Dear design office,

We fit out production lines for flight-case makers and need a robotic blind-riveting cell built round a roller conveyor. Today two people rivet the lid edging by hand. The first cell goes to one customer, and we expect to take 30 a year.

Cases are 1,216 × 590 × 630 mm, weigh up to 35 kg and travel lengthwise on two 20 mm skids. They come at 0.3 m/s, up to 60 mm off the middle, on rollers whose tops are at 875 mm. Each lid takes 20 rivets from above: ten a side at 108 mm pitch, in two rows 558 mm apart. Rivets are 4.8 × 16 mm with 2.7 mm mandrels, in 5 mm holes that wander by about a millimetre. We need a case every 60 seconds, change of case included. Spent mandrels must be collected, never dropped on the work.

The standing equipment has a bay of 7.2 × 4 m. Everything comes up in a goods lift: no item over 2.5 m long or 200 kg. The hall is dry, with plywood and aluminium dust, and has 230 V and air at 6 bar.

The robots should be your own make, with motors and gears that any dealer can replace. They must bear 12 kg with its centre 150 mm in front of the tool flange, as we may fit heavier tools later. We supply robot controllers, fence and safety circuit to ISO 10218; our stop must be able to cut drives and tool air.

We aim at 75,000 euros a cell without controllers. You have an assembly hall with ordinary machine tools, and suppliers for moulding, forging, sheet metal, gears, castings, extrusion, stamping, printing, welding and electronics.

Regards,
Line projects

The designer's answer:

**Sixty seconds and twenty holes**

1. **Two arms.** One rivet takes about 3.2 s: 1.7 s to load the nose, 0.3 s to approach, and 0.6 s each to pull and return (18 mm at 30 mm/s). A change of case takes about 13 s: 2.0 m of rolling at 0.3 m/s is 6.7 s, the lift's 240 mm at 150 mm/s is 1.6 s each way, and the rest is clamping and clearing. One arm would need 20 × 3.2 + 13 = 77 s. Two need 45 s.

2. **Arms on opposite sides, offset along the line.** The pedestals stand 1,868 apart along the line and 2,398 across it. Each arm then takes ten holes, none over 1,605 from its swivel axis. With links of 614 and 678 and the wrist 362 above the shoulder, the nose reaches 185 + √(1,292² − 362²) + 280 = 1,705 over the lid.

3. **Rivets go to the nose.** An arm could fetch each rivet from a stand, but then it rivets nothing while it travels. A small swing-and-stroke cylinder on the tool takes the rivet from a hose and lifts it into the nose. It can work while the arm moves, though I count its time in full.

**Holding a case that arrives crooked**

4. **Lift it off the rollers.** Clamps beside the track would stand in the arms' way. The lift's tabs reach only 18 mm up the case, and they sink to 873, 2 below the rollers. Phenolic pads carry the skids. At a friction of 0.3, sliding 35 kg takes 103 N. The two far tabs press with 152 N together, and the near tab holds its home position with 227 N. An end tab draws the case lengthwise against a fixed tab while the far ones are open.

5. **Air for lift and stop.** An 80 bore gives 3.0 kN at 6 bar; case and table, under 100 kg, need 1 kN. Servo axes would add drives for two fixed heights, and the price aim speaks against them.

6. **The stop's columns take the blow, not its cylinder.** 35 kg at 0.3 m/s brings 1.6 J. Against a rigid case the rubber pad would pass about 6 kN. That is 3 kN × 0.24 m on each Ø40 column, or 114 MPa.

7. **A camera on each tool.** The rivet has 0.1 of clearance all round, less than the holes wander, so the camera finds each hole. A laser gives the distance.

**An arm for 12 kg**

8. **Bought drives in cast links.** Servos, reducers with their own main bearings, and belts are catalogue parts. At 60 of each link a year, sand casting suits. Die-casting tools would not pay back, and billet would mostly become chips. The base is cast iron; turret, lower arm, elbow and forearm are A356 with walls of mostly 5 to 8. At the shoulder's peak of 1,960 N m the lower arm's shank, with a section modulus near 60 cm³ at its narrowest, sees about 33 MPa before the local rise at its core windows, where fatigue has still to be worked out.

9. **Torques.** I estimate lower arm 14, elbow 22, forearm 11 and wrist 3 kg, with the centres of elbow and forearm 160 and 540 from axis 3, and the load 250 from the wrist centre.

| Axis | Need, N m | Rated, N m | Limited by |
|---|---|---|---|
| 1 | inertia only, 88 kg m² | 413, peak 1,225 | motor; reducer at peak |
| 2 | 550 stretched out | 767 | motor |
| 3 | 220 | 329 | motor |
| 4 | 31, wrist bent | 46 | motor |
| 5 | 31 | 33, peak 73 | reducer |
| 6 | 3, for a 5 kg tool 60 off axis | 19 | gears |

Axis 1 reaches its 220°/s in about 0.3 s at peak.

10. **A hollow wrist.** The bend and turn motors sit in the forearm and drive by belts at its side. This leaves a 45 passage through the roll and turn axes for the tool's leads.

**Pulling the rivet and losing the mandrel**

11. **Air over oil.** A 32 piston on a 16 rod has 603 mm². At 195 bar it pulls 11.8 kN, about twice what breaks a 2.7 mandrel of 1,000 MPa steel (5.7 kN). The force closes inside the gun, so the arm does not feel it. An electric puller would cost more and weigh on the wrist. The 7075 body sees 51 MPa of hoop stress, and more at its ports; their fatigue life must be calculated.

12. **Suction from nose to bin.** A venturi on the gun draws the mandrel up through the hollow piston, and no bore on its way up is narrower than the last. A second ejector at the feeder helps it into a closed bin.

13. **A vibrating bowl for each arm.** Strip magazines would cost more per rivet. The bowl sorts inside its rim, a rail queues the rivets, and a quarter-turn rotor lets one at a time into the hose. Each feeder stands on a cart that rolls away.

**Into the goods lift and on to the floor**

14. **Bolted slotted profile for the conveyor.** It needs no welding jig and adjusts on site. The rails come in three lengths, the longest 2,192. Three motor rollers drive the other 22 by round belts.

15. **Welded pedestals, separate from the arms.** Each weighs about 170 kg and each arm 150 kg; together they would break the limit. A full shoulder peak brings about 5 kN m to the floor, or up to 6 kN of pull on one foot, as the feet stand 0.86 m apart across the diagonal. Each foot has four M16 anchors. To prove them we must still ask for your upstairs slab's thickness and strength.

**Leads that survive the turning**

16. Harness and both hoses rise through the hollow swivel, so that it only twists them. The harness then follows a conduit on the lower arm. The hoses are clamped on turret and lower arm, with a loop for each of axes 2 and 3, and slide through an eye on the elbow. Every arm motor has a spring-applied brake, and the brake board releases each one separately.

**How the pieces are made**

- Arm links: sand cast, milled, drilled, painted.
- Spur gears: turned, hobbed, hardened, seats ground. Sleeves, collars and gun: turned.
- Wrist body, tool spine and gun clamp: milled; the dowel holes of spine and clamp are reamed through both.
- Plates, guards and cabinets: laser-cut and bent. This needs no tools, which 30 cells would not repay.
- Pedestals and carts: sawn tube and cut plate, welded and painted.
- Bowls, bins, elbow caps and belt covers: printed, for the same reason.
- Bought: motors, reducers, bearings, belts, cylinders, valves, sensors, jaws, vibratory drives.

**Order of assembly**

1. Stand the leg frames; add lift, rails, rollers, belt guards and stop.
2. Anchor the pedestals, and screw a dump valve on top of each. Screw each turret to its base from below, then bolt the base to the pedestal with which it was reamed.
3. Build wrist and forearm on the bench, then join the links from the turret upward.
4. Fit the tools, set the feeders on their carts, and draw in leads and hoses.
5. Zero the encoders, calibrate the cameras and teach the paths.

For service, the wrist belts lie behind one cover, the elbow motor behind a cap, and the mandrel bin lifts out.

**Check against the brief**

- A case every 60 s: 45 s by sum; to be tested with camera and taught paths.
- All 20 holes: in reach, 1,605 of 1,705; joint limits and collisions to be tested.
- Finding 5 mm holes: to be tested.
- Case 60 off the middle: met; the tabs take 70.
- Rollers at 875: met; Ø50 on axles at 850.
- Stopping 35 kg at 0.3 m/s: to be tested, above all the ball bushes and the 5 mm bridge. About its middle each bush takes 3 kN × 0.32 m = 960 N m; work out both first, and if they are too weak, add a shock absorber. At the lift, the eye stands 8 mm before the fixed tab, but at a friction of 0.3 a case slides 15, so the rollers must slow it sooner.
- 12 kg, 150 in front: to be tested. Axis 5 is the tightest with 31 of 33 N m, too close for an estimated wrist, which must be weighed; the wrist's bearings and fast moves are not proven, and need their sums before release.
- Bay: met for what stands, 6.52 × 3.7 of 7.2 × 4 m, hoses included; missed for the arms' sweep. It must be limited in software. As a program can fail, axes 1 to 3 also need hard stops set for this bay, whose angles and strength have to be worked out.
- Goods lift: met, 2,192 of 2,500 long and about 170 of 200 kg.
- 230 V and 6 bar: met for the feeders and all air. The arms need 200 V three-phase, the conveyor and the dump valves 24 V, all from your controllers, if you confirm it.
- Dealer-replaceable drives: met for motors and reducers, missed for the spur gears of axes 1 and 6 and the large belt pulleys, which are our own. They must give way to stock gears and pulleys on hubs of our own; ratios, strength, centre distances and the play at the nose have to be worked out again.
- Stop cuts drives and tool air: to be tested with your circuit. Motor power and the tool's own air enter at the arm's base, but the air that blows the rivets comes from the feeder. So a safety-rated dump valve on each pedestal, switched by your stop, stands ahead of both. One outlet feeds the base's air coupling; the other feeds the feeder's through a loose hose, cut on site and not drawn, which parts there when the cart rolls away. The air of lift, tabs and conveyor stop passes neither valve: it needs a dump valve too, and a check valve to hold a raised lift.
- Dust: to be tested, above all on the photo eyes, which look up.
- Mandrels collected: to be tested, above all the suction at the gun. Your stop vents that too, so test also whether a mandrel on its way up then falls back on the lid; if so, the gun needs a catch.
- 75,000 euros: not costed; quotes must be gathered and summed. Sand castings, profile, air drives and laser-cut sheet serve it.

Still open:

- The bend belt pulls with about 90 N at peak, which its maker must still confirm.
- A full turn of axis 6 must be barred in software with the elbow folded down, as the hose slack runs short, until the elbow's loop is lengthened.
- The lower arm's casting may keep a small shrink void. Each one must be X-rayed before milling, and scrapped if the void lies in a loaded wall or in the lug for the shoulder's stops.
- The conveyor is not anchored, and needs floor brackets. If it is knocked, the cameras must find the case again.

The model that follows has neither the hard stops for the bay nor the stock gears and pulleys, nor the conveyor's floor brackets, dump and check valves; all hold up its release. The X-ray needs no new drawing, but no lower arm may be fitted without it.

design.py (build123d, millimetres) builds the pieces and their assembly, and ends with product, the parts list, where each made piece names the folder of its shop programs. Its other words: bodies: what moves as one, the first standing still; joins: how the copies of a body hold; joints: a tree, each at 0 in the pose drawn; stops: copies that meet at the end of a range; couples: gears, screws, belts and cables; cables: drawn only; order: each copy with the way it comes from, and how far; show: about six seconds of the product at work; stands: false if it is held, hung or bolted down; mounted: what a wall, door or bench holds; yearly: how many are made in a year; spec: the ratings, loads, sizes and flows of such a product; drives: what moves each axis; tools: tool points with their payload; tolerances: datums, sizes and fits that matter, by piece. Part 1 of 7:

FILE: design.py
"""Blind-riveting cell for flight cases: roller conveyor, lift, stop, two six-axis arms on pedestals, two rivet tools and two feeders."""

import math
from collections import defaultdict
from functools import cache

from build123d import *


# ---------------------------------------------------------------- standard sizes

# Metric screws: pitch, clearance hole, head diameter, key. In arms, tools and feeders they are of class 12.9, and set with threadlocker.
METRIC = {3: (0.5, 3.4, 5.5, 2.5), 4: (0.7, 4.5, 7, 3), 5: (0.8, 5.5, 8.5, 4), 6: (1, 6.6, 10, 5), 8: (1.25, 9, 13, 6),
          10: (1.5, 11, 16, 8), 12: (1.75, 13.5, 18, 10), 16: (2, 18, 24, 14)}
NUTS = {4: (7, 3.2), 6: (10, 5.2), 8: (13, 6.8), 10: (16, 8.4)}  # across flats, height
CLINCH_NUTS = {3: (4.2, 6.3, 1.5), 4: (5.4, 7.9, 2)}  # hole, body, height
UNION_GRIP, UNION_STOP, UNION_TOP = 12, 1, 15  # push-in unions: length on the tube, the stop between tube and hose, and the top of the collet
PLUG_LENGTH = 36  # in-line plugs
LEAD_IN = 0.5  # chamfer on pilots, seats and shaft ends
FIT = 0.04  # clearance of a pilot or a slip fit, taken off the shaft
LARGE_FIT = 0.12  # likewise, for pilots over 100, whose seats are milled round
BEARING_FIT = 0.015  # interference of a bearing's rings: m5 shafts, N7 seats
PRESS = 0.04  # interference of a press fit, added to the shaft
FLAT = 0.5  # depth of a flat for a set screw
BACKLASH = 0.08  # taken off each gear's teeth
FINE_BACKLASH = 0.005  # likewise on axis 6, whose gears are lapped in pairs and set at assembly

# Materials and finishes
IRON, CAST, ALUMINIUM, PROFILE, SHEET = "cast iron", "aluminium A356", "aluminium 6061-T6", "aluminium 6063-T6", "aluminium 5052-H32"
MILD, STEEL, GEAR_STEEL = "mild steel S235", "steel C45", "alloy steel 42CrMo4"
ARM_PAINT, FRAME_PAINT, CART_PAINT, BLACK = "#d9d9ee paint", "#e9e1e9 paint", "#262626 paint", "black plastic"

# ---------------------------------------------------------------- features
# Each works on the part that is being built. "at" is across the axis: (x, y) for Z, (x, z) for Y, (y, z) for X.

CUT, KEEP = Mode.SUBTRACT, Mode.INTERSECT
WAY = {"X": (1, 0, 0), "Y": (0, 1, 0), "Z": (0, 0, 1), "-X": (-1, 0, 0), "-Y": (0, -1, 0), "-Z": (0, 0, -1)}


def level(axis, height):
    """The sketch plane across an axis."""
    return {"X": Plane.YZ.offset(height), "Y": Plane.XZ.offset(-height), "Z": Plane.XY.offset(height)}[axis]


def point(axis, height, at=(0, 0)):
    return {"X": (height, *at), "Y": (at[0], height, at[1]), "Z": (*at, height)}[axis]


def polar(radius, angle, centre=(0, 0)):
    return centre[0] + radius * math.cos(math.radians(angle)), centre[1] + radius * math.sin(math.radians(angle))


def circle_of(d, count, start=0, centre=(0, 0)):
    """The places on a bolt circle."""
    return [polar(d / 2, start + 360 * k / count, centre) for k in range(count)]


def corners(width, height, centre=(0, 0)):
    return [(centre[0] + u * width / 2, centre[1] + v * height / 2) for u, v in ((1, 1), (-1, 1), (-1, -1), (1, -1))]


def spots(at):
    return at if isinstance(at, list) else [at]


def outline(points, r=0):
    """A polygon as a sketch, its corners rounded by r."""
    if sum(p[0] * q[1] - q[0] * p[1] for p, q in zip(points, points[1:] + points[:1])) < 0:
        points = points[::-1]
    with BuildSketch() as shape:
        Polygon(*points, align=None)
        if r:
            fillet(shape.vertices(), r)
    return shape.sketch


def discs(d, at=(0, 0)):
    with BuildSketch() as shape:
        with Locations(*spots(at)):
            Circle(d / 2)
    return shape.sketch


def pad(axis, sketch, start, end, mode=Mode.ADD):
    """Extrudes a sketch along an axis."""
    extrude(level(axis, start) * sketch, end - start, dir=WAY[axis], mode=mode)


def rod(axis, d, start, end, at=(0, 0), mode=Mode.ADD):
    pad(axis, discs(d, at), start, end, mode)


def bore(axis, d, start, end, at=(0, 0)):
    rod(axis, d, start, end, at, CUT)


def block(x0, x1, y0, y1, z0, z1, r=0, axis="Z", mode=Mode.ADD):
    """A box whose edges along the axis are rounded by r."""
    (u0, u1), (v0, v1), span = {"Z": ((x0, x1), (y0, y1), (z0, z1)), "Y": ((x0, x1), (z0, z1), (y0, y1)), "X": ((y0, y1), (z0, z1), (x0, x1))}[axis]
    pad(axis, outline([(u0, v0), (u1, v0), (u1, v1), (u0, v1)], r), *span, mode)


def turned(profile, axis="Z", at=(0, 0), mode=Mode.ADD):
    """Revolves a profile of (diameter, height) or (diameter, height, chamfer) points."""
    points = []
    for k, (d, h, *edge) in enumerate(profile):
        here = Vector(d / 2, h)
        if edge:
            for other in (profile[k - 1], profile[(k + 1) % len(profile)]):
                points.append(tuple(here + (Vector(other[0] / 2, other[1]) - here).normalized() * edge[0])[:2])
        else:
            points.append((d / 2, h))
    origin, out = point(axis, 0, at), Vector(WAY["Y" if axis == "X" else "X"])
    revolve(Plane(origin, x_dir=out, z_dir=out.cross(Vector(WAY[axis]))) * outline(points), Axis(origin, WAY[axis]), mode=mode)


def ring(inner, outer, start, end, axis="Z", at=(0, 0), edge=LEAD_IN):
    """A ring with its four edges broken."""
    turned([(inner, start, edge), (outer, start, edge), (outer, end, edge), (inner, end, edge)], axis, at)


def round_off(part, d, height, r):
    """Rounds the edge of a bore along z."""
    fillet([edge for edge in part.edges().filter_by(GeomType.CIRCLE) if abs(edge.radius - d / 2) < 0.01 and abs(edge.arc_center.Z - height) < 0.01], r)


def seat(axis, d, face, floor, at=(0, 0)):
    """A bore with a lead-in at its mouth."""
    inward = math.copysign(LEAD_IN, floor - face)
    turned([(0, face), (d + 2 * LEAD_IN, face), (d, face + inward), (d, floor), (0, floor)], axis, at, CUT)


def tapped(axis, size, face, floor, at=(0, 0)):
    """Blind threads, with the tap drill's run-on under them."""
    pitch = METRIC[size][0]
    bore(axis, size, face, floor, at)
    bore(axis, round(size - pitch + 0.01, 1), floor, floor + math.copysign(2 * pitch, floor - face), at)


def clearance(axis, size, face, back, at=(0, 0), sunk=0):
    """Through holes for screws, counterbored from the face if sunk."""
    bore(axis, METRIC[size][1], face, back, at)
    if sunk:
        bore(axis, METRIC[size][2] + 1, face, face + math.copysign(sunk, back - face), at)


def blend(axis, sections, mode=Mode.ADD, ruled=False):
    """Lofts through (height, sketch) sections."""
    loft([(level(axis, height) * sketch).face() for height, sketch in sections], ruled=ruled, mode=mode)


def gear_outline(module, teeth, shift=0, backlash=BACKLASH):
    """Involute spur teeth of 20 degrees, the first one on +x."""
    pitch, pressure = module * teeth / 2, math.radians(20)
    base, tip, root = pitch * math.cos(pressure), pitch + module * (1 + shift), pitch - module * (1.25 - shift)
    involute = lambda r: math.sqrt(max((r / base) ** 2 - 1, 0)) - math.acos(min(base / r, 1))
    thick = module * (math.pi / 2 + 2 * shift * math.tan(pressure)) - backlash
    half = lambda r: math.degrees(thick / 2 / pitch + involute(pitch) - involute(r))
    edges = []
    for k in range(teeth):
        middle = 360 * k / teeth
        rise = [polar(r, middle - half(r)) for r in (root, pitch, tip)]
        fall = [polar(r, middle + half(r)) for r in (tip, pitch, root)]
        edges += [Edge.make_three_point_arc(*arc) for arc in (rise, (rise[-1], polar(tip, middle), fall[0]), fall)]
        edges.append(Edge.make_line(fall[-1], polar(root, middle + 360 / teeth - half(root))))
    return Sketch([Face(Wire(edges))])


def wrapped(circles):
    """The outline of a band round circles (x, y, r) that are listed anticlockwise."""
    normals = []
    for (x0, y0, r0), (x1, y1, r1) in zip(circles, circles[1:] + circles[:1]):
        normals.append(math.degrees(math.atan2(y1 - y0, x1 - x0) - math.acos((r0 - r1) / math.hypot(x1 - x0, y1 - y0))))
    with BuildSketch() as shape:
        with BuildLine():
            for k, (x, y, r) in enumerate(circles):
                first, sweep_angle = normals[k - 1], (normals[k] - normals[k - 1]) % 360
                ThreePointArc(*(polar(r, first + f * sweep_angle, (x, y)) for f in (0, 0.5, 1)))
                after = circles[(k + 1) % len(circles)]
                Line(polar(r, normals[k], (x, y)), polar(after[2], normals[k], after[:2]))
        make_face()
    return shape.sketch


def belt_span(pitch, small, large, length):
    """How far apart a toothed belt holds its two pulleys."""
    straight, step = length - pitch * (small + large) / 2, pitch * (large - small) / math.pi
    return (straight + math.sqrt(straight ** 2 - 2 * step ** 2)) / 4


def facing(way, height, at=(0, 0), turn=0):
    """A place whose z points along a way, turned about it."""
    return Plane(point(way[-1], height, at), x_dir=WAY["Y" if way[-1] == "X" else "X"], z_dir=WAY[way]).location * Rot(0, 0, turn)


def folded(axis, points, thickness, start, end, radius=None):
    """A bent strip. The points follow one face; the metal lies to the left of them."""
    radius, right, left = radius or thickness, [], []
    for k, here in enumerate(points):
        ways = [(Vector(b) - Vector(a)).normalized() for a, b in zip(points, points[1:])][max(k - 1, 0):k + 1]
        mitre = sum((Vector(-w.Y, w.X) for w in ways), Vector()) / (1 + ways[0].dot(ways[-1]) * (len(ways) - 1))
        inward = ways[0].cross(ways[-1]).Z > 0
        right.append((here, radius + thickness * inward))
        left.append((tuple(Vector(here) + mitre * thickness)[:2], radius + thickness * (not inward)))
    with BuildSketch() as section:
        add(outline([p for p, _ in right + left[::-1]]))
        for corner, r in right[1:-1] + left[1:-1]:
            fillet(section.vertices().sort_by_distance((*corner, 0))[0], r)
    pad(axis, section.sketch, start, end)


def keyed_bore(axis, shaft, start, end):
    """A bore with a DIN 6885 keyway, which lies toward the first direction across the axis."""
    width, depth = KEYS[shaft]
    bore(axis, shaft, start, end)
    pad(axis, outline([(0, -width / 2), (shaft / 2 + depth, -width / 2), (shaft / 2 + depth, width / 2), (0, width / 2)]), start, end, CUT)


def thread_list(axis, size, face, floor, at=(0, 0), male=False):
    return [{"male": male, "d": size, "pitch": METRIC[size][0], "from": point(axis, face, spot), "to": point(axis, floor, spot)} for spot in spots(at)]


# ================================================================ standard parts

@cache
def make_screw(size, length):
    """ISO 4762."""
    pitch, _, head, key = METRIC[size]
    with BuildPart() as screw:
        turned([(0, -length), (size, -length, pitch / 2), (size, 0), (head, 0), (head, size, size / 10), (0, size)])
        pad("Z", outline(circle_of(key / math.cos(math.pi / 6), 6)), 0.45 * size, size, CUT)
    return screw.part


@cache
def make_countersunk_screw(size, length):
    """ISO 10642."""
    head = 2.24 * size
    with BuildPart() as screw:
        turned([(0, -length), (size, -length, METRIC[size][0] / 2), (size, (size - head) / 2), (head, 0), (0, 0)])
        pad("Z", outline(circle_of(0.77 * size, 6)), -0.4 * size, 0, CUT)
    return screw.part


@cache
def make_set_screw(size, length):
    """ISO 4026."""
    with BuildPart() as screw:
        turned([(0, -length), (size, -length, size / 8), (size, 0), (0, 0)])
        pad("Z", outline(circle_of(size / 2 / math.cos(math.pi / 6), 6)), -0.4 * length, 0, CUT)
    return screw.part


@cache
def make_nut(size):
    """ISO 4032."""
    flats, height = NUTS[size]
    with BuildPart() as nut:
        pad("Z", outline(circle_of(flats / math.cos(math.pi / 6), 6)), 0, height)
        turned([(size, 0), (flats, 0), (1.2 * flats, 0.058 * flats), (1.2 * flats, height - 0.058 * flats), (flats, height), (size, height)], mode=KEEP)
    return nut.part


@cache
def make_clinch_nut(size):
    """Gives a thin sheet a full thread; its body stands on z = 0."""
    shank, body, height = CLINCH_NUTS[size]
    with BuildPart() as nut:
        turned([(size, -0.9), (shank, -0.9), (shank, 0), (body, 0), (body, height), (size, height)])
    return nut.part


@cache
def make_earth_stud():
    """Self-clinching, M4 x 10; its head lies flush at z = 0."""
    with BuildPart() as stud:
        turned([(0, 0), (4, 0), (4, 10, 0.45), (0, 10)])
    return stud.part


@cache
def make_dowel(d, length):
    """ISO 2338."""
    with BuildPart() as pin:
        turned([(0, 0), (d, 0, d / 10), (d, length, d / 10), (0, length)])
    return pin.part


@cache
def make_diamond_pin(d, head, shank):
    """Its head stands under z = 0. It bears on two narrow lands, and is free along x."""
    land, waist, tight = 0.4, 0.4 * d, d + PRESS / 2
    with BuildPart() as pin:
        turned([(0, -head), (d - FIT, -head, d / 10), (d - FIT, 0), (0, 0)])
        pad("Z", outline([(waist, 0), (land, d / 2), (-land, d / 2), (-waist, 0), (-land, -d / 2), (land, -d / 2)]), -head, 0, KEEP)
        turned([(0, 0), (tight, 0), (tight, shank, d / 10), (0, shank)])
    return pin.part


@cache
def make_ring(inner, outer, width, edge=0.2):
    """Washers, spacers, lip seals and the rings of bearings."""
    with BuildPart() as part:
        ring(inner, outer, 0, width, edge=edge)
    return part.part


@cache
def make_o_ring(inner, cord):
    with BuildPart() as seal:
        Torus((inner + cord) / 2, cord / 2)
    return seal.part


@cache
def make_standoff(length):
    """Hexagon spacer, M3 at both ends."""
    with BuildPart() as spacer:
        pad("Z", outline(circle_of(6.35, 6)), 0, length)
        bore("Z", 3, 0, length)
    return spacer.part


@cache
def make_fitting(size, body):
    """Straight hose fitting with its thread toward -z."""
    with BuildPart() as fitting:
        rod("Z", size, -size, 0)
        pad("Z", outline(circle_of(body * 1.15, 6)), 0, 0.6 * body)
        rod("Z", body - 1, 0.6 * body, 1.3 * body)
        bore("Z", 0.55 * size, -size - 1, 2 * body)
    return fitting.part


@cache
def make_union(tube, hose, way):
    """Push-in union with a clear bore; the end of the tube lies on z = 0, and the hose comes from +z."""
    with BuildPart() as union:
        turned([(tube, -UNION_GRIP, LEAD_IN), (tube + 6, -UNION_GRIP, 1), (tube + 6, UNION_TOP - 3), (hose + 3, UNION_TOP - 3), (hose + 3, UNION_TOP - 1.5), (hose + 6, UNION_TOP - 1.5), (hose + 6, UNION_TOP),
                (hose, UNION_TOP), (hose, UNION_STOP), (way, UNION_STOP), (way, 0), (tube, 0)])
    return union.part


@cache
def make_line_plug():
    """A keyed plug and its socket, mated, on a lead that runs along z."""
    with BuildPart() as plug:
        turned([(6, 0), (9, 0), (12, 6), (12, 15), (13, 15), (13, 21), (12, 21), (12, PLUG_LENGTH - 6), (9, PLUG_LENGTH), (6, PLUG_LENGTH)])
    return plug.part


@cache
def make_grommet(d, inner, panel):
    """For a hole of d in a panel, whose face is z = 0."""
    with BuildPart() as grommet:
        turned([(inner, -panel - 2), (d - 1, -panel - 2), (d + 1.5, -panel), (d, -panel), (d, 0), (d + 5, 0), (d + 5, 2.5, 1), (inner, 2.5, 0.5)])
    return grommet.part


@cache
def make_panel_part(d, front, back, panel):
    """A round socket, button or gauge that snaps into a hole of d in a panel, whose face is z = 0."""
    with BuildPart() as part:
        turned([(0, -back), (d - 0.4, -back), (d - 0.4, -panel - 3), (d + 0.8, -panel - 0.05), (d - 0.2, -panel - 0.05), (d - 0.2, 0), (d + 7, 0), (d + 7, 0.6 * front, 1),
                (d, 0.6 * front), (d, front, 0.5), (d - 5, front), (d - 5, front - 2), (0, front - 2)])
    return part.part


# ================================================================ the arm
# Arm frame: X forward, Y to the left, Z up from the mounting face.
# The inside corners of the castings are drawn sharp, and filleted R 3 on the patterns

SHOULDER_OUT, SHOULDER_UP = 185, 475  # axis 2 from axis 1 and from the mounting face
LOWER_ARM = 614  # axis 2 to axis 3
ELBOW_UP = 210  # axis 3 to axis 4
FOREARM = 645  # axis 3 to the wrist centre
FLANGE_OUT = 100  # wrist centre to the tool flange
SHOULDER = (SHOULDER_OUT, SHOULDER_UP)

# AC servos by frame size: watts, N m, length, pilot, bolt circle, screw, shaft, shaft length, flange, cap diameter, cap length
SERVOS = {130: (2000, 6.4, 237, 110, 145, 8, 22, 50, 12, 96, 45), 110: (1500, 4.8, 178, 95, 130, 8, 19, 30, 12, 96, 36),
          80: (1000, 3.2, 165, 70, 90, 6, 19, 35, 8, 70, 30), 60: (400, 1.27, 118, 50, 70, 5, 14, 22, 7, 54, 24),
          40: (200, 0.64, 128, 30, 46, 4, 8, 25, 5, 36, 22)}
SERVO_PILOT, SERVO_STEP, SERVO_SHOULDER = 2.5, 3, 4  # heights of a servo's pilot and of its shaft's step, and how much thicker the shaft is behind that
SERVO_SOCKETS, SERVO_PLUG = {130: (-1, -128), 110: (-1, -90), 80: (1, -46)}, 18  # side and height of the power socket, and how far its plug stands out; the small frames have flying leads
KEYS = {14: (5, 2.3), 19: (6, 2.8), 22: (6, 2.8)}  # DIN 6885 by shaft: width, depth in the hub


def servo_bolts(frame, centre=(0, 0), turn=0):
    return circle_of(SERVOS[frame][4], 2 if frame == 40 else 4, 45 + turn, centre)


# ---------------------------------------------------------------- axis 1: base, swivel drive, turret

BASE_D, BASE_HEIGHT, BASE_WALL = 356, 240, 6
FOOT, FOOT_THICK = 362, 24
FOOT_BOLTS, FOOT_DOWELS = corners(310, 310), corners(232, 334)
DECK_TOP, DECK_THICK = 160, 16  # carries the swivel reducer
DECK_RIBS, RIB = (0, 60, -60, 120, -120), 8  # tie the deck to the wall
BASE_EARTH, BASE_EARTH_FACE = (0, 160), -192  # earth screw inside the connector box
BOX_BACK, BOX_FRONT, BOX_WIDTH, BOX_LOW, BOX_HIGH = -262, -196, 290, 12, 198  # connector box
BOX_MIDDLE = (BOX_LOW + BOX_HIGH) / 2
BOX_SCREWS = [(y, BOX_MIDDLE + z) for y in (-135, 0, 135) for z in (-84, 84)]
TRUNNIONS, TRUNNION_IN, TRUNNION_END = [(-85, 158), (85, 158)], 146, 193  # bosses for the transport brackets
# Hollow cycloidal reducer, size 50C
SWIVEL_OD, SWIVEL_PILOT, SWIVEL_HUB, SWIVEL_BORE, SWIVEL_RATIO = 222, 182, 170, 50, 32.54
SWIVEL_SEAT, SWIVEL_FLANGE, SWIVEL_TOP = 226, 20, 234
SWIVEL_CARRIER_BOLTS = circle_of(130, 10)
SWIVEL_MOTOR_ANGLE, SWIVEL_MODULE, SWIVEL_TEETH = 210, 1.5, (26, 86)
SWIVEL_CASE_BOLTS = circle_of(204, 8, SWIVEL_MOTOR_ANGLE + 22.5)
SWIVEL_MOTOR = polar(SWIVEL_MODULE * sum(SWIVEL_TEETH) / 2, SWIVEL_MOTOR_ANGLE)
SWIVEL_GEARS, SWIVEL_FACE = 237, 13  # underside and width of the spur stage
SWIVEL_WHEEL_BOLTS = circle_of(64, 4)
MOTOR_PAD = 267
TURRET_D, TURRET_LOW, TURRET_RIM, TURRET_WALL = 364, 243, 320, 6
TURRET_FLOOR, TURRET_RIBS = 12, (58, 92, 140, 292)
SHOULDER_WEB, INNER_WEB = 12, 17  # the walls that carry the shoulder down to the hub: their thickness, and the y of the inner one
SWIVEL_GREASE, TURRET_EARTH = [polar(57, angle) for angle in (92, 124)], polar(88, 112)  # inlet and outlet of the swivel's gear case, and the earth screw
CABLE_BOX = [(-150, -95), (-100, -222), (25, -222), (25, -95)]
CABLE_BOX_SIDE, CABLE_BOX_MIDDLE = CABLE_BOX[1][1], (-38, 282)
CABLE_BOX_SCREWS = corners(100, 56, CABLE_BOX_MIDDLE)
TURRET_DRAINS = [polar(134, angle) for angle in (-10, 75, 115, 160, 265)]
HOSE_OUT, HOSE_BOSS, HOSE_SLEEVE = (-200, 283), (21, 36), 28  # where the harness leaves the turret, the boss for its gland from x to x, and its sleeve
HOSE_THREAD, HOSE_SOCKET, HOSE_GLAND = 32, 18, 36  # the gland is M32 x 1.5; how far the sleeve's end and the gland's stand from the boss
HARNESS_CLAMP, HARNESS_LOW, HARNESS_LANE = (-110, -18), 88, 16  # where the leads are gripped under the deck, so that their twist spares the sockets, and the radius of the outer ones
# The rivet and mandrel hoses rise through the hollow of axis 1, so that the swivel only twists them, and are clamped on the turret and on the lower arm
HOSE_LANES, HOSE_RISE, TRUNK_RISE = (6, -7), 12, (-6, -4.5)  # each hose from the middle of the pair; in the cable tube, the x of that middle, and the place of the bundle for the elbow
HOSE_STUD, HOSE_STUD_LENGTH, HOSE_STUD_BOSS = 6, 10, 16  # the studs of their eyes, clamps and standoffs, and the diameter of a boss for one
HOSE_STANDOFF, HOSE_STANDOFF_THREAD = 60, 12
TURRET_CLAMP, TURRET_CLAMP_BOSS = (-8, 400), (59.5, 71.5)  # on the shoulder's rear web: the place, and the boss from x to x
DOG_IN, DOG_OUT, DOG_WIDTH = 181, 204, 24  # hard stop of axis 1
# Cycloidal reducers of axes 2 and 3: flange, pilot, output, flange width, bolt circles, screws, ratio
CYCLOIDS = {2: (244, 190, 160, 30, 218, 116, 8, 8, 141), 3: (188, 140, 116, 30, 166, 84, 8, 8, 121)}
CYCLOID_PILOT, CYCLOID_NOSE = 20, 10  # how far the pilot and the output stand out of the flange
SHOULDER_SEAT, SHOULDER_MOTOR, BARREL_END, BARREL_D = -85, -49, 25, 244
GREASE_ANGLE, GREASE_Y = 115, -32
GREASE_PLUG = Plane(point("Y", GREASE_Y, polar(BARREL_D / 2 + 3, GREASE_ANGLE, SHOULDER)), z_dir=point("Y", 0, polar(1, GREASE_ANGLE))).location
GREASE_WAY, GREASE_DRAIN = 88, polar(76, -90, SHOULDER)  # radius of the drilling from the plug to the reducer, and the outlet under the motor
SHOULDER_STOPS, STOP_RADIUS = (200, -84), 139
TURRET_WINDOW, TURRET_PADS = (163, 335), (86, 110)  # the hole for the core, and the angles of two pads on the skirt


def cycloid_bolts(axis, centre=(0, 0)):
    """Screws of the case, and of the output."""
    return circle_of(CYCLOIDS[axis][4], 8, 22.5, centre), circle_of(CYCLOIDS[axis][5], 12 if axis == 2 else 8, 0, centre)


def ribs(angles, profile):
    """Radial ribs round axis 1, from a profile of (radius, height) points."""
    for angle in angles:
        extrude(Rot(0, 0, angle) * (level("Y", 0) * outline(profile)), RIB / 2, both=True)


@cache
def base_casting():
    inside = BASE_D - 2 * BASE_WALL
    with BuildPart() as base:
        block(-FOOT / 2, FOOT / 2, -FOOT / 2, FOOT / 2, 0, FOOT_THICK, 14)
        rod("Z", BASE_D, 0, BASE_HEIGHT)
        turned([(0, FOOT_THICK - 1), (FOOT - 0.6, FOOT_THICK - 1), (FOOT - 0.6, FOOT_THICK + 1), (BASE_D - 1, FOOT_THICK + 6), (0, FOOT_THICK + 6)])  # the drum blends into the foot
        block(BOX_FRONT - 5, -110, -122, 122, BOX_LOW + 6, BOX_HIGH - 6, 10, "X")
        block(BOX_BACK, BOX_FRONT, -BOX_WIDTH / 2, BOX_WIDTH / 2, BOX_LOW, BOX_HIGH, 8, "X")
        block(-DOG_OUT, -170, -DOG_WIDTH / 2, DOG_WIDTH / 2, BOX_HIGH - 10, BASE_HEIGHT - 3, 5)
        # two cups, back to back, with the deck between them
        turned([(0, -1), (inside - 14, -1), (inside - 14, FOOT_THICK - 6), (inside, FOOT_THICK + 6), (inside, DECK_TOP - DECK_THICK, 10), (0, DECK_TOP - DECK_THICK)], mode=CUT)
        turned([(0, DECK_TOP + 4), (SWIVEL_HUB + 16, DECK_TOP + 4), (SWIVEL_HUB + 36, DECK_TOP - 1), (inside, DECK_TOP - 1, 6), (inside, BASE_HEIGHT + 1), (0, BASE_HEIGHT + 1)], mode=CUT)
        bore("Z", 76, DECK_TOP - 30, DECK_TOP + 10)
        # the connector box, open to the rear and to the lower cup
        block(BOX_BACK - 1, BOX_FRONT - 6, -124, 124, BOX_LOW + 18, BOX_HIGH - 18, 12, "X", CUT)
        block(BOX_BACK + 16, BOX_FRONT - 6, -139, 139, BOX_LOW + 6, BOX_HIGH - 6, 6, "X", CUT)
        block(BOX_FRONT - 10, -100, -114, 114, FOOT_THICK + 8, DECK_TOP - 20, 12, "X", CUT)
        with BuildPart(mode=Mode.PRIVATE) as hollow:
            block(BOX_FRONT - 10, -100, -114, 114, DECK_TOP - 30, BOX_HIGH - 13, 6, "X")
            bore("Z", BASE_D, 0, BASE_HEIGHT)
        add(hollow.part, mode=CUT)
        ribs(DECK_RIBS, [(104, DECK_TOP - DECK_THICK + 1), (104, DECK_TOP - DECK_THICK - 4), (inside / 2 + 2, 76), (inside / 2 + 2, DECK_TOP - DECK_THICK + 1)])
        rod("X", 16, BASE_EARTH_FACE, 3 - BASE_D / 2, BASE_EARTH)
        for side in (1, -1):
            for at in TRUNNIONS:
                turned([(0, side * TRUNNION_IN), (42, side * TRUNNION_IN), (40, side * (TRUNNION_END - 6)), (30, side * TRUNNION_END), (0, side * TRUNNION_END)], "Y", at)
    return base.part


@cache
def make_base():
    with BuildPart() as base:
        add(base_casting())
        clearance("Z", 16, FOOT_THICK, 0, FOOT_BOLTS)
        bore("Z", 8, FOOT_THICK, 0, FOOT_DOWELS)
        seat("Z", SWIVEL_HUB, DECK_TOP + 4, DECK_TOP)
        clearance("Z", 8, DECK_TOP - DECK_THICK, DECK_TOP, SWIVEL_CARRIER_BOLTS)
        tapped("X", 5, BOX_BACK, BOX_BACK + 11, BOX_SCREWS)
        tapped("X", 4, BASE_EARTH_FACE, BASE_EARTH_FACE + 8, BASE_EARTH)
        tapped("Z", 8, DECK_TOP - DECK_THICK, DECK_TOP - DECK_THICK + 9, HARNESS_CLAMP)
        for side in (1, -1):
            tapped("Y", 12, side * TRUNNION_END, side * (TRUNNION_END - 20), TRUNNIONS)
    return base.part


def apron(inset):
    """The turret's front wall, which leans forward from the skirt to the shoulder barrel."""
    with BuildSketch() as top:
        with Locations((55, 0)):
            Ellipse(237 - 1.2 * inset, 172 - inset)
    with BuildSketch() as foot:
        Ellipse(178 - 1.2 * inset, 177 - inset)
    with BuildPart() as cone:
        blend("Z", [(TURRET_LOW + 7, foot.sketch), (426 + 0.1 * inset, top.sketch)])
    return cone.part


@cache
def turret_casting():
    x, z = SHOULDER
    floor, wall = TURRET_LOW + TURRET_FLOOR, TURRET_WALL
    with BuildSketch() as sweep_down:  # the rim falls from the barrel to the skirt
        with BuildLine():
            Polyline((BARREL_END - 2, 425), (SHOULDER_SEAT + 2, 425), (SHOULDER_SEAT + 2, floor), (200, floor), (200, TURRET_RIM - 2), (165, TURRET_RIM - 2))
            ThreePointArc((165, TURRET_RIM - 2), (85, 356), (BARREL_END - 2, 425))
        make_face()
    with BuildPart() as front:
        add(apron(0))
        pad("X", sweep_down.sketch, 62, 320, KEEP)
    with BuildPart() as room:
        add(apron(wall + 1))
        block(68, 320, SHOULDER_SEAT + 9, 200, floor + 3, 430, mode=KEEP)
        pad("Y", outline([(70, z), (62, 300), (x - 20, 300), (x - 20, z)]), SHOULDER_SEAT + 9, BARREL_END + 1)
        rod("Y", BARREL_D - 2 * wall, SHOULDER_SEAT + 9, BARREL_END, SHOULDER)
        rod("Z", TURRET_D - 2 * wall, floor, TURRET_RIM - wall)
        rod("Z", 304, floor, TURRET_RIM + 1)
        pad("Z", outline([(-140, -100), (-96, CABLE_BOX_SIDE + 12), (19, CABLE_BOX_SIDE + 12), (19, -100)], 5), floor, TURRET_RIM - wall)
        block(45, 100, SHOULDER_SEAT + 9, SHOULDER_SEAT - 2, TURRET_RIM - wall, 400, mode=CUT)
    with BuildPart() as inside:
        add(apron(2))
        rod("Z", TURRET_D - 4, floor - 10, floor + 10)
        rod("Y", BARREL_D - 4, SHOULDER_SEAT + 1, BARREL_END, SHOULDER)
    with BuildPart() as webs:  # a box of three walls, from the barrel down to the hub and the floor
        side = SHOULDER_SEAT + 2.5
        pad("Y", outline([(56, floor - 1), (200, floor - 1), (x + 70, 380), (x - 100, 440), (66, 440)]), side, side + SHOULDER_WEB)
        pad("Y", outline([(52, floor - 1), (52 + SHOULDER_WEB + 2, floor - 1), (60 + SHOULDER_WEB, 424), (62, 424)]), side - 0.5, BARREL_END - 1.5)
        pad("Y", outline([(56, floor - 1), (200, floor - 1), (300, 415), (262, 415), (236, 386), (112, 386), (84, 415), (64, 415)]), INNER_WEB, INNER_WEB + SHOULDER_WEB)
        add(inside.part, mode=KEEP)
    with BuildPart() as turret:
        turned([(0, TURRET_LOW), (TURRET_D, TURRET_LOW), (TURRET_D, TURRET_RIM, 4), (0, TURRET_RIM)])
        pad("Z", outline(CABLE_BOX, 6), TURRET_LOW, TURRET_RIM)
        add(front.part)
        pad("Y", outline([(x - BARREL_D / 2 + 1, z), (55, 300), (x - 15, 300), (x - 15, z)]), SHOULDER_SEAT + 1, BARREL_END - 1)
        rod("Y", BARREL_D, SHOULDER_SEAT, BARREL_END, SHOULDER)
        block(DOG_IN, DOG_OUT, -DOG_WIDTH / 2, DOG_WIDTH / 2, SWIVEL_SEAT + 2, 310, 5)
        block(170, DOG_OUT - 6, -DOG_WIDTH / 2 + 1, DOG_WIDTH / 2 - 1, TURRET_LOW, 300)
        rod("X", HOSE_THREAD + 10, HOSE_BOSS[0] - 1, HOSE_BOSS[1], HOSE_OUT)
        add(room.part, mode=CUT)
        bore("X", HOSE_THREAD + 3, 6, HOSE_BOSS[0], HOSE_OUT)
        add(webs.part)
        rod("X", HOSE_STUD_BOSS, *TURRET_CLAMP_BOSS, TURRET_CLAMP)
        bore("Y", 28, SHOULDER_SEAT - 1, SHOULDER_SEAT + SHOULDER_WEB + 4, TURRET_WINDOW)
        for angle in TURRET_PADS:
            extrude(Rot(0, 0, angle) * (level("X", TURRET_D / 2 - 2) * outline(corners(22, 54, (0, 280)), 5)), 7)
        ribs(TURRET_RIBS, [(100, floor - 1), (100, floor + 8), (154, TURRET_RIM - 3), (TURRET_D / 2 - 3, TURRET_RIM - 3), (TURRET_D / 2 - 3, floor - 1)])
        rod("Y", BARREL_D - 4, SHOULDER_SEAT, SHOULDER_MOTOR - 3, SHOULDER)  # wall between reducer and motor
        rod("Y", 170, SHOULDER_MOTOR - 4, SHOULDER_MOTOR, SHOULDER)
        rod("Z", SWIVEL_OD, SWIVEL_SEAT, MOTOR_PAD - 7)  # housing of the spur stage
        rod("Z", 66, MOTOR_PAD - 8, MOTOR_PAD - 2)
        pad("Z", outline(circle_of(160, 4, SWIVEL_MOTOR_ANGLE + 45, SWIVEL_MOTOR), 10), floor - 1, MOTOR_PAD)
        rod("Z", 24, MOTOR_PAD - 8, MOTOR_PAD, SWIVEL_GREASE)
        rod("Z", 14, MOTOR_PAD - 8, MOTOR_PAD, TURRET_EARTH)
        bore("Z", 142, SWIVEL_SEAT - 1, SWIVEL_GEARS + SWIVEL_FACE + 3)
        for angle in SHOULDER_STOPS:  # each peg stands on a lug of the barrel
            peg = polar(STOP_RADIUS, angle, SHOULDER)
            pad("Y", wrapped([(*peg, 15), (*polar(98, angle, SHOULDER), 30)]), SHOULDER_SEAT + 4, SHOULDER_MOTOR - 8)
            rod("Y", 28, SHOULDER_SEAT - 22, SHOULDER_SEAT + 8, peg)
        pad("Y", wrapped([(*polar(GREASE_WAY, GREASE_ANGLE, SHOULDER), 8), (*polar(108, GREASE_ANGLE, SHOULDER), 11)]), SHOULDER_MOTOR - 4, GREASE_Y + 11)
        x0, z0 = CABLE_BOX_MIDDLE
        block(x0 - 40, x0 + 40, CABLE_BOX_SIDE - 1, CABLE_BOX_SIDE + 14, z0 - 24, z0 + 24, 8, "Y", CUT)
        with Locations(GREASE_PLUG):
            Cylinder(13, 14, align=(Align.CENTER, Align.CENTER, Align.MAX))  # boss of the grease plug
    return turret.part


@cache
def make_turret():
    with BuildPart() as turret:
        add(turret_casting())
        seat("Z", SWIVEL_PILOT, SWIVEL_SEAT, SWIVEL_TOP + 0.5)
        tapped("Z", 8, SWIVEL_SEAT, SWIVEL_SEAT + 18, SWIVEL_CASE_BOLTS)
        seat("Z", SWIVEL_BORE - 2, MOTOR_PAD, SWIVEL_GEARS)
        seat("Z", SERVOS[110][3], MOTOR_PAD, MOTOR_PAD - 3, SWIVEL_MOTOR)
        bore("Z", 46, MOTOR_PAD, SWIVEL_TOP + 0.5, SWIVEL_MOTOR)
        tapped("Z", 8, MOTOR_PAD, MOTOR_PAD - 16, servo_bolts(110, SWIVEL_MOTOR, SWIVEL_MOTOR_ANGLE))
        seat("Y", CYCLOIDS[2][1], SHOULDER_SEAT, SHOULDER_SEAT + CYCLOID_PILOT + 1, SHOULDER)
        tapped("Y", 8, SHOULDER_SEAT, SHOULDER_SEAT + 18, cycloid_bolts(2, SHOULDER)[0])
        seat("Y", SERVOS[130][3], SHOULDER_MOTOR, SHOULDER_SEAT, SHOULDER)
        bore("Y", 8, SHOULDER_MOTOR, SHOULDER_SEAT, servo_bolts(130, SHOULDER))
        tapped("Y", 4, CABLE_BOX_SIDE, CABLE_BOX_SIDE + 12, CABLE_BOX_SCREWS)
        bore("X", HOSE_THREAD, *HOSE_BOSS, HOSE_OUT)
        bore("X", HOSE_STUD, *TURRET_CLAMP_BOSS, TURRET_CLAMP)
        with Locations(GREASE_PLUG):
            Hole(5, 15)
            Hole(3, BARREL_D / 2 + 7 - GREASE_WAY)
        bore("Y", 6, SHOULDER_SEAT, GREASE_Y + 4, polar(GREASE_WAY, GREASE_ANGLE, SHOULDER))
        bore("Y", 8, SHOULDER_MOTOR, SHOULDER_SEAT, GREASE_DRAIN)
        bore("Z", 10, MOTOR_PAD, SWIVEL_GEARS, SWIVEL_GREASE)
        tapped("Z", 4, MOTOR_PAD, MOTOR_PAD - 8, TURRET_EARTH)
        bore("Z", 9, TURRET_LOW, TURRET_LOW + TURRET_FLOOR + 1, TURRET_DRAINS)
    return turret.part


# ---------------------------------------------------------------- axis 2: lower arm, built about axis 2

ARM_OUTSIDE, ARM_WALL = -205, 5
ELBOW_SEAT = -107
# Hubs by axis: height, diameter, diameter of the recess for the screws
HUBS = {2: (0, 238, 170), 3: (LOWER_ARM, 178, 122)}
HUB_FACES = {2: SHOULDER_SEAT - CYCLOIDS[2][3] - CYCLOID_NOSE, 3: ELBOW_SEAT - CYCLOIDS[3][3] - CYCLOID_NOSE}  # where the reducers' outputs bear
HUB_WEB, HUB_LIP = 16, 8
HUB_WASHER = (8.4, 21, 4)  # DIN 7349, hardened: spreads the preload of each output screw over the casting
STOP_IN, STOP_LUG = SHOULDER_SEAT - 4, 20  # inner face and half width of the lug for the stops of axis 2
# Shank sections: height, half width, inner face
SHANK = [(20, 104, -124), (110, 90, -120), (200, 76, -114), (300, 70, -112), (400, 68, -114), (500, 72, -136), (600, 80, -146)]
CONDUIT_Y, CLAMPS = -288, [(-36, 140), (0, 455)]
CLAMP_LEAN = math.degrees(math.atan2(CLAMPS[1][0] - CLAMPS[0][0], CLAMPS[1][1] - CLAMPS[0][1]))
CLAMP_SCREWS = [circle_of(50, 2, -CLAMP_LEAN, at) for at in CLAMPS]
ARM_CLAMP, ARM_CLAMP_BOSS = (0, 335), (-109, -120)  # the hose clamp on the inner face: its place, and its boss from y to y


def shank_section(half, inner, wall=0):
    """Flat faces in and out, narrow edges, and a broad bevel toward the inner face."""
    side = [(half - 12 - wall / 2, ARM_OUTSIDE + 2 + wall), (half - wall, ARM_OUTSIDE + 14 + wall / 2), (half - wall, -160 - wall / 3), (half - 20 - wall * 0.7, inner - wall)]
    return outline(side + [(-u, v) for u, v in side[::-1]], 9 - wall)


@cache
def lower_arm_casting():
    with BuildPart() as arm:
        blend("Z", [(z, shank_section(half, inner)) for z, half, inner in SHANK])
        for axis, (z, d, recess) in HUBS.items():
            face = HUB_FACES[axis] + HUB_LIP
            turned([(0, face), (d, face), (d - 8, ARM_OUTSIDE, 8), (0, ARM_OUTSIDE)], "Y", (0, z))
        with BuildPart(mode=Mode.PRIVATE) as room:
            blend("Z", [(z, shank_section(half, inner, ARM_WALL)) for z, half, inner in SHANK])
            for axis, (z, d, recess) in HUBS.items():
                bore("Y", d - 30, -100, -220, (0, z))
            for axis, (z, d, recess) in HUBS.items():  # the rims are hollow too
                inner, outer = HUB_FACES[axis] - 4, ARM_OUTSIDE + 7
                turned([(recess + 8, inner, 3), (d - 12, inner, 3), (d - 19, outer, 2), (recess + 19, outer, 2)], "Y", (0, z))
            rod("Y", 18, ARM_OUTSIDE, ARM_OUTSIDE + 18, sum(CLAMP_SCREWS, []), CUT)
        add(room.part, mode=CUT)
        for axis, (z, d, recess) in HUBS.items():
            floor = HUB_FACES[axis] - HUB_WEB
            turned([(0, floor), (recess - 6, floor, 4), (recess + 10, ARM_OUTSIDE - 1), (0, ARM_OUTSIDE - 1)], "Y", (0, z), CUT)
        pad("X", outline([(-135, 112), (-118, 112), (-117, 126), (STOP_IN, 126), (STOP_IN, 152), (-112, 156), (-135, 175)]), -STOP_LUG, STOP_LUG)
        rod("Y", HOSE_STUD_BOSS, *ARM_CLAMP_BOSS, ARM_CLAMP)
        for at in CLAMPS:  # pads for the conduit clamps, with the core's windows
            pad("Y", Pos(*at) * Rot(0, 0, -CLAMP_LEAN) * outline(corners(70, 48), 8), ARM_OUTSIDE, ARM_OUTSIDE + 5)
            bore("Y", 28, ARM_OUTSIDE - 1, ARM_OUTSIDE + 12, at)
    return arm.part


@cache
def make_lower_arm():
    with BuildPart() as arm:
        add(lower_arm_casting())
        for axis, (z, d, recess) in HUBS.items():
            face = HUB_FACES[axis]
            seat("Y", CYCLOIDS[axis][2], face + HUB_LIP, face, (0, z))
            clearance("Y", CYCLOIDS[axis][7], face - HUB_WEB, face, cycloid_bolts(axis, (0, z))[1])
        tapped("Y", 6, ARM_OUTSIDE, ARM_OUTSIDE + 12, sum(CLAMP_SCREWS, []))
        bore("Y", HOSE_STUD, *ARM_CLAMP_BOSS, ARM_CLAMP)
    return arm.part


@cache
def make_stop_buffer():
    """Pads a flank of the lug."""
    with BuildPart() as buffer:
        block(-7.5, 7.5, -11, 11, 0, 5, 2)
    return buffer.part


# ---------------------------------------------------------------- axes 3 and 4: elbow housing, built about axis 3

ELBOW_D, ELBOW_END, ELBOW_MOTOR, ELBOW_WALL = 184, 27, -66, 5
ELBOW_CAP_END, ELBOW_CAP_SCREWS = 168, circle_of(164, 4, 45)
ELBOW_CAP_RIB = 15  # feeds each boss of the cap's screws from the barrel's floor
ELBOW_PAD, ELBOW_PAD_TOP = (-34, -8, -24, 20), ELBOW_D / 2 + 1  # x and y of the pad on the barrel
ELBOW_GREASE = circle_of(124, 4, 0)
ROLL = (0, ELBOW_UP)
ROLL_D, ROLL_BACK, ROLL_SEAT, ROLL_COVER = 212, 122, 213, 16

# Hollow strain wave units of axes 4 and 5: flange, its width, bolt circle, screw, body, depth, output height, length, bore, shaft,
# output, its bolt circle, threads, screw, input end, its bolt circle, screw
WAVES = {4: (175, 14, 158, 6, 140, 40, 30, 79, 50, 58, 118, 88, 6, 6, 70, 60, 4), 5: (95, 8, 84, 3, 74, 25.5, 19, 51.5, 21, 26, 62, 46, 8, 4, 34, 27.5, 3)}
WAVE_RATIO = 50
WAVE_PILOTS, WAVE_RECESS = {4: (70, 5, 30), 5: (34, 4, 157.5)}, 3.5  # in the output: pilot recess, dowel and its angle; depth of the recess
ROLL_PITCH, ROLL_TEETH, ROLL_BELT, ROLL_BELT_WIDTH, ROLL_MOTOR_ANGLE = 5, (40, 58), 500, 9, -42  # HTD 5M
ROLL_SPAN = round(belt_span(ROLL_PITCH, *ROLL_TEETH, ROLL_BELT), 2)
ROLL_MOTOR = polar(ROLL_SPAN, ROLL_MOTOR_ANGLE, ROLL)
ROLL_INPUT = ROLL_SEAT + WAVES[4][6] + 1 - WAVES[4][7]
ROLL_GEARS, ROLL_FACE, ROLL_PLATE, ROLL_PLATE_THICK = 148, 10, 172, 6
ROLL_PLATE_SCREWS = circle_of(98, 4, ROLL_MOTOR_ANGLE, ROLL_MOTOR)
ROLL_GUARD, ROLL_GUARD_THICK = ROLL_PLATE - ROLL_PLATE_THICK - 20, 1.5  # keeps the leads of the wrist from the belt
HOSE_GUIDE, HOSE_GUIDE_FOOT, HOSE_EYE = (165, 0), ELBOW_UP + ROLL_D / 2 + 2, 30  # carries the rivet and mandrel hoses
MOTOR_BOX = (24, 160, 60, 190)  # y and z
MOTOR_BOX_END = 300
MOTOR_BOX_LOBES, MOTOR_BOX_LOBE = [(56, 87), (133, 163)], 20  # the belt's room is cored out into two corners of the box, under the cover: centres and radius
ROLL_COVER_SCREWS = [polar(99.5, angle, ROLL) for angle in (30, 100, 170, 235)] + [(143, 75)]
WEB_SIDE = -92
WEB = [(-20, 60), (55, 82), (ROLL_BACK + 2, 102), (ROLL_BACK + 2, ELBOW_UP - 10), (ROLL_SEAT - 4, ELBOW_UP - 10), (ROLL_SEAT - 4, 5), (30, -80)]
WEB_ROOM = [(-20, 50), (57, 76), (ROLL_BACK + 15, 99), (ROLL_BACK + 15, 150), (ROLL_SEAT - 10, 150), (ROLL_SEAT - 10, 9), (30, -73)]
WEB_RIBS = (-62, -24)  # on the web, from the barrel to the roll housing
SOCKET, SOCKET_END = (170, 100), -185  # where the conduit ends
SOCKET_SCREWS = circle_of(62, 3, 90, SOCKET)
USER_PLATE = (-34, 55)
USER_SCREWS = corners(84, 56, USER_PLATE)
ROLL_PLUGS, ROLL_PLUG_Y = [(190, 86), (190, 70)], -52  # plugs of the roll motor, behind the user plate


def wave_bolts(axis, centre=(0, 0)):
    """Screws of the flange, of the output and of the input."""
    size = WAVES[axis]
    return circle_of(size[2], 6 if axis == 4 else 12, 0, centre), circle_of(size[11], size[12], 0, centre), circle_of(size[15], 3, 0, centre)


def wave_dowel(axis, hand=1):
    """On the output's bolt circle; hand is -1 for a piece whose z runs against the reducer's y."""
    return polar(WAVES[axis][11] / 2, hand * WAVE_PILOTS[axis][2])


@cache
def elbow_casting():
    y0, y1, z0, z1 = MOTOR_BOX
    wall = ELBOW_WALL
    with BuildPart() as room:
        pad("Y", outline(WEB_ROOM, 4), WEB_SIDE + wall + 1, ELBOW_END - wall - 3)
        block(ROLL_PLATE + 14, MOTOR_BOX_END - wall, y0 + wall, y1 - wall, z0 + wall, z1 - wall, 22, "X")
        block(ROLL_PLATE + 14, ROLL_SEAT - 10, 0, 60, z0 + wall + 4, 104, 6, "X")  # cable way to the roll motor
        rod("X", ROLL_D - 24, ROLL_BACK - 1, ROLL_SEAT - 18, ROLL)
        rod("X", ROLL_D - 20, ROLL_SEAT - 18, MOTOR_BOX_END, ROLL, CUT)
        rod("X", 118, ROLL_PLATE + 3, ROLL_PLATE + 14, ROLL_MOTOR, CUT)
        rod("X", 118, ROLL_BACK - 1, ROLL_PLATE + 3, ROLL_MOTOR)
        for at in MOTOR_BOX_LOBES:
            pad("X", wrapped([(*ROLL_MOTOR, 50), (*at, MOTOR_BOX_LOBE)]), ROLL_BACK - 1, ROLL_PLATE + 3)
        rod("X", 108, ROLL_PLATE, ROLL_PLATE + 4, ROLL_MOTOR, CUT)  # face for the roll motor's plate
        pad("X", outline(circle_of(92, 4, ROLL_MOTOR_ANGLE + 45, ROLL_MOTOR), 8), ROLL_PLATE - 1, MOTOR_BOX_END - wall)
        rod("Y", ELBOW_D - 4, ELBOW_SEAT, ELBOW_MOTOR - 6, mode=CUT)
        rod("Y", ELBOW_D - 2 * wall, ELBOW_MOTOR - 6, ELBOW_END + 1)
        rod("Y", 106, ELBOW_MOTOR - 7, ELBOW_MOTOR, mode=CUT)  # face for the elbow motor
        rod("Y", 18, ELBOW_END - 24, ELBOW_END + 1, ELBOW_CAP_SCREWS, CUT)
        rod("Y", ELBOW_CAP_RIB, ELBOW_MOTOR - 7, ELBOW_END, ELBOW_CAP_SCREWS, CUT)
        block(*(edge + inward for edge, inward in zip(ELBOW_PAD, (wall, -wall) * 2)), ELBOW_PAD_TOP - 3 * wall, ELBOW_PAD_TOP - wall, 3)  # keeps the wall even under the pad
        rod("Y", 78, WEB_SIDE, WEB_SIDE + 12, SOCKET, CUT)
        block(ROLL_SEAT - 12, ROLL_SEAT, USER_PLATE[0] - 49, USER_PLATE[0] + 49, USER_PLATE[1] - 35, USER_PLATE[1] + 35, mode=CUT)
    with BuildPart() as elbow:
        block(ROLL_BACK, MOTOR_BOX_END, y0, y1, z0, z1, 27, "X")
        chamfer(elbow.faces().sort_by(Axis.X)[-1].edges(), 3)
        bore("X", ROLL_D - 30, ROLL_SEAT - 4, MOTOR_BOX_END + 1, ROLL)
        rod("Y", ELBOW_D, ELBOW_SEAT, ELBOW_END)
        pad("Y", outline(WEB, 6), WEB_SIDE, ELBOW_END - 2)
        for y in WEB_RIBS:
            pad("Y", outline([(22, 88), (56, 80), (100, 93), (100, 102)], 1.5), y - ELBOW_WALL / 2, y + ELBOW_WALL / 2)
        turned([(0, ROLL_BACK), (ROLL_D, ROLL_BACK), (ROLL_D, ROLL_SEAT - 3, 8), (WAVES[4][0] + 1, ROLL_SEAT - 3), (WAVES[4][0] + 1, ROLL_SEAT), (0, ROLL_SEAT)], "X", ROLL)
        rod("Y", 78, WEB_SIDE - 2, WEB_SIDE + 1, SOCKET)
        block(HOSE_GUIDE[0] - 32, HOSE_GUIDE[0] + 10, -20, 20, HOSE_GUIDE_FOOT - 6, HOSE_GUIDE_FOOT, 5)  # pads on the roll housing and the barrel
        block(*ELBOW_PAD, ELBOW_D / 2 - 8, ELBOW_PAD_TOP, 5)
        block(ROLL_SEAT - 6, ROLL_SEAT, USER_PLATE[0] - 49, USER_PLATE[0] + 49, USER_PLATE[1] - 35, USER_PLATE[1] + 35, 6, "X")
        add(room.part, mode=CUT)
        bore("X", WAVES[4][4] - 6, ROLL_PLATE - 10, ROLL_SEAT + 1, ROLL)
        bore("X", WAVES[4][4] + 4, ROLL_PLATE - 10, ROLL_SEAT - 18, ROLL)
        bore("Y", 40, WEB_SIDE - 3, WEB_SIDE + 14, SOCKET)
        block(ROLL_SEAT - 14, ROLL_SEAT + 1, USER_PLATE[0] - 34, USER_PLATE[0] + 34, USER_PLATE[1] - 22, USER_PLATE[1] + 22, 8, "X", CUT)
    return elbow.part


@cache
def make_elbow_housing():
    with BuildPart() as elbow:
        add(elbow_casting())
        seat("Y", CYCLOIDS[3][1], ELBOW_SEAT, ELBOW_SEAT + CYCLOID_PILOT + 1)
        tapped("Y", 8, ELBOW_SEAT, ELBOW_SEAT + 18, cycloid_bolts(3)[0])
        seat("Y", SERVOS[80][3], ELBOW_MOTOR, ELBOW_SEAT)
        bore("Y", 6, ELBOW_MOTOR, ELBOW_SEAT, servo_bolts(80))
        tapped("Y", 5, ELBOW_END, ELBOW_END - 13, ELBOW_CAP_SCREWS)
        seat("X", WAVES[4][4], ROLL_SEAT, ROLL_SEAT - 19, ROLL)
        tapped("X", 6, ROLL_SEAT, ROLL_SEAT - 13, wave_bolts(4, ROLL)[0])
        tapped("X", 4, ROLL_BACK, ROLL_BACK + 9, ROLL_COVER_SCREWS)
        tapped("X", 4, ROLL_PLATE, ROLL_PLATE + 9, ROLL_PLATE_SCREWS)
        bore("Y", 8, ELBOW_MOTOR - 6, ELBOW_SEAT, ELBOW_GREASE)
        bore("Y", 5, WEB_SIDE - 2, WEB_SIDE + 12, SOCKET_SCREWS)
        bore("X", 4, ROLL_SEAT, ROLL_SEAT - 12, USER_SCREWS)
        bore("Z", 6, HOSE_GUIDE_FOOT, HOSE_GUIDE_FOOT - 16, HOSE_GUIDE)
    return elbow.part


@cache
def make_elbow_cap():
    """Hides the elbow motor: round where it meets the barrel, flat-sided at its end."""
    rows = [(ELBOW_END, 182, 182, 86), (70, 172, 174, 70), (115, 154, 162, 54), (148, 138, 150, 44), (162, 124, 134, 38), (ELBOW_CAP_END, 100, 108, 28)]
    wall = 3
    with BuildPart() as room:
        blend("Y", [(y - wall * (y > 160), outline(corners(w - 2 * wall, h - 2 * wall), r - wall)) for y, w, h, r in rows], ruled=True)
        rod("Y", 17, ELBOW_END, ELBOW_CAP_END, ELBOW_CAP_SCREWS, CUT)  # a foot for each screw, in a scallop of the wall
    with BuildPart() as cap:
        blend("Y", [(y, outline(corners(w, h), r)) for y, w, h, r in rows], ruled=True)
        add(room.part, mode=CUT)
        clearance("Y", 5, ELBOW_CAP_END, ELBOW_END, ELBOW_CAP_SCREWS, ELBOW_CAP_END - ELBOW_END - 6)
    return cap.part


@cache
def make_hose_guide():
    """An eye with round edges, through which the hoses slide."""
    with BuildPart() as eye:
        ring(32, 44, -7, 7, "X", (0, HOSE_EYE), 2.5)
        turned([(0, -HOSE_STUD_LENGTH), (HOSE_STUD, -HOSE_STUD_LENGTH, LEAD_IN), (HOSE_STUD, 0), (13, 0), (12, HOSE_EYE - 18), (0, HOSE_EYE - 18)])
    return eye.part


@cache
def make_hose_clamp():
    """Its screw draws a band round a rubber insert, which grips both hoses; they run along x."""
    with BuildPart() as clamp:
        turned([(0, -10), (36, -10, 2), (36, 10, 2), (0, 10)], "X", (0, HOSE_EYE))
        block(-8, 8, -28, -16, HOSE_EYE - 4, HOSE_EYE + 4, 3)  # ears of the closing screw
        turned([(0, -HOSE_STUD_LENGTH), (HOSE_STUD, -HOSE_STUD_LENGTH, LEAD_IN), (HOSE_STUD, 0), (13, 0), (13, HOSE_EYE - 16), (0, HOSE_EYE - 16)])
        for d, lane in zip((FEED_HOSE, MANDREL_HOSE), HOSE_LANES):
            bore("X", d, -10, 10, (lane, HOSE_EYE))
    return clamp.part


@cache
def make_hose_standoff():
    """Hexagon spacer with a stud under z = 0, and a thread in its top."""
    with BuildPart() as spacer:
        pad("Z", outline(circle_of(NUTS[HOSE_STUD][0] / math.cos(math.pi / 6), 6)), 0, HOSE_STANDOFF)
        turned([(0, -HOSE_STUD_LENGTH), (HOSE_STUD, -HOSE_STUD_LENGTH, LEAD_IN), (HOSE_STUD, 0), (0, 0)])
        bore("Z", HOSE_STUD, HOSE_STANDOFF, HOSE_STANDOFF - HOSE_STANDOFF_THREAD)
    return spacer.part


@cache
def make_roll_cover():
    y0, y1, z0, z1 = MOTOR_BOX
    back = ROLL_BACK - ROLL_COVER
    with BuildPart() as cover:
        with BuildSketch(Plane.YZ.offset(ROLL_BACK)) as rim:
            add(outline([(y0 + 5, z0), (y1, z0), (y1, z1), (y0 + 5, z1)], 27))
            with Locations(ROLL):
                Circle(ROLL_D / 2)
            fillet([v for v in rim.vertices() if abs(math.dist((v.X, v.Y), ROLL) - ROLL_D / 2) < 0.01 and abs(v.Y - ELBOW_UP) > 1], 10)
        extrude(amount=-6)
        rod("X", ROLL_D - 1, back, ROLL_BACK - 5, ROLL)
        bore("X", ROLL_D - 26, back + 4, ROLL_BACK, ROLL)
        rod("X", 68, back, ROLL_BACK - 2, ROLL)
        bore("X", 60, back, ROLL_BACK, ROLL)
        clearance("X", 4, back, ROLL_BACK, ROLL_COVER_SCREWS, ROLL_COVER - 5)
    return cover.part


# ---------------------------------------------------------------- forearm, built about the wrist centre

TUBE_D, TUBE_BACK, TUBE_FRONT, TUBE_WALL = 144, -255, -112, 5
PASSAGE = 46
COLLAR_BACK = ROLL_SEAT + WAVES[4][6] - FOREARM
SPIGOT_D, SPIGOT_LENGTH, SPIGOT_SINK, SPIGOT_SCREWS = 120, 24, 14.4, (0, 60, 120, -60, -120)
SIDE_IN, SIDE_OUT, SIDE_END, SIDE_BACK = -93, -122, 64, -226  # the one-sided arm that carries the wrist
BELT_COVER_OUT = -160
BELT_PITCH, BELT_WIDTH, BELT_BACK = 3, 9, 1.3  # GT3 3MGT
# By pitch, 3MGT and HTD 5M: pitch diameter over the tips, and the groove's depth, radius, tip radius and flank angle
BELT_FORMS = {3: (0.76, 1.14, 0.85, 0.25, 9), 5: (1.14, 2.16, 1.56, 0.48, 7)}
# Belt drives by axis: teeth of the large pulley, belt length, height of the motor, y of the belt's middle
BELTS = {5: (48, 480, 43, -133.5), 6: (84, 531, -43, -144.5)}
SMALL_PULLEYS = {5: 30, 6: 24}  # teeth on the motors
MOTOR_PLATE = (72, 44, 5)
PLUG_WINDOW = (-200, -150, 14)  # under the belt cover, for the plugs of the wrist motors: from x, to x, half height
WRIST_PLUG_X, WRIST_PLUGS = -188, {axis: [(y, math.copysign(7.5, BELTS[axis][2])) for y in (-102, -87)] for axis in BELTS}  # power and encoder
BELT_COVER_SCREWS = [(-218, 0), (-112, 62), (-112, -62), (40, 38), (40, -38)]
FOREARM_MOUNTS = {(-142, -81): TUBE_D / 2, (-57, -106): 67}  # two plugged threads on top, for a user's equipment: place, and height of the mouth


def pulley_d(teeth, pitch=BELT_PITCH):
    """Over the teeth."""
    return teeth * pitch / math.pi - BELT_FORMS[pitch][0]


def pulley_outline(teeth, pitch=BELT_PITCH):
    """Belt grooves, the first one on +x: a round floor, flanks that flare, and rounded tips."""
    _, depth, groove, tip, flare = BELT_FORMS[pitch]
    outside = pulley_d(teeth, pitch) / 2
    along, across = Vector(polar(1, flare)), Vector(polar(1, flare + 90))
    foot = Vector(outside - depth + groove, 0) + across * groove
    centre = foot + across * tip
    centre += along * (math.sqrt(centre.dot(along) ** 2 - centre.length ** 2 + (outside - tip) ** 2) - centre.dot(along))
    side = [foot, centre - across * tip, centre + (centre.normalized() - across).normalized() * tip, centre.normalized() * outside]
    edges = []
    for k in range(teeth):
        middle, step = 360 * k / teeth, 360 / teeth
        rise = [p.rotate(Axis.Z, middle) for p in side]
        fall = [Vector(p.X, -p.Y).rotate(Axis.Z, middle + step) for p in side[::-1]]
        arcs = (rise[1:], (rise[-1], polar(outside, middle + step / 2), fall[0]), fall[:3], (fall[-1], polar(outside - depth, middle + step), foot.rotate(Axis.Z, middle + step)))
        edges += [Edge.make_three_point_arc(*arc) for arc in arcs] + [Edge.make_line(*rise[:2]), Edge.make_line(*fall[2:])]
    return Sketch([Face(Wire(edges))])


def wrist_motor(axis):
    """Where the belt's length puts the motor."""
    teeth, length, z, _ = BELTS[axis]
    return -round(math.sqrt(belt_span(BELT_PITCH, SMALL_PULLEYS[axis], teeth, length) ** 2 - z ** 2), 1), z


def motor_plate_screws(axis):
    return circle_of(60, 2, 0, wrist_motor(axis))


def side_outline(inset=0):
    r = 14 - inset
    high = TUBE_D / 2 - 14
    return wrapped([(0, 0, SIDE_END - inset), (-135, high, r), (SIDE_BACK + 14, high, r), (SIDE_BACK + 14, -high, r), (-135, -high, r)])
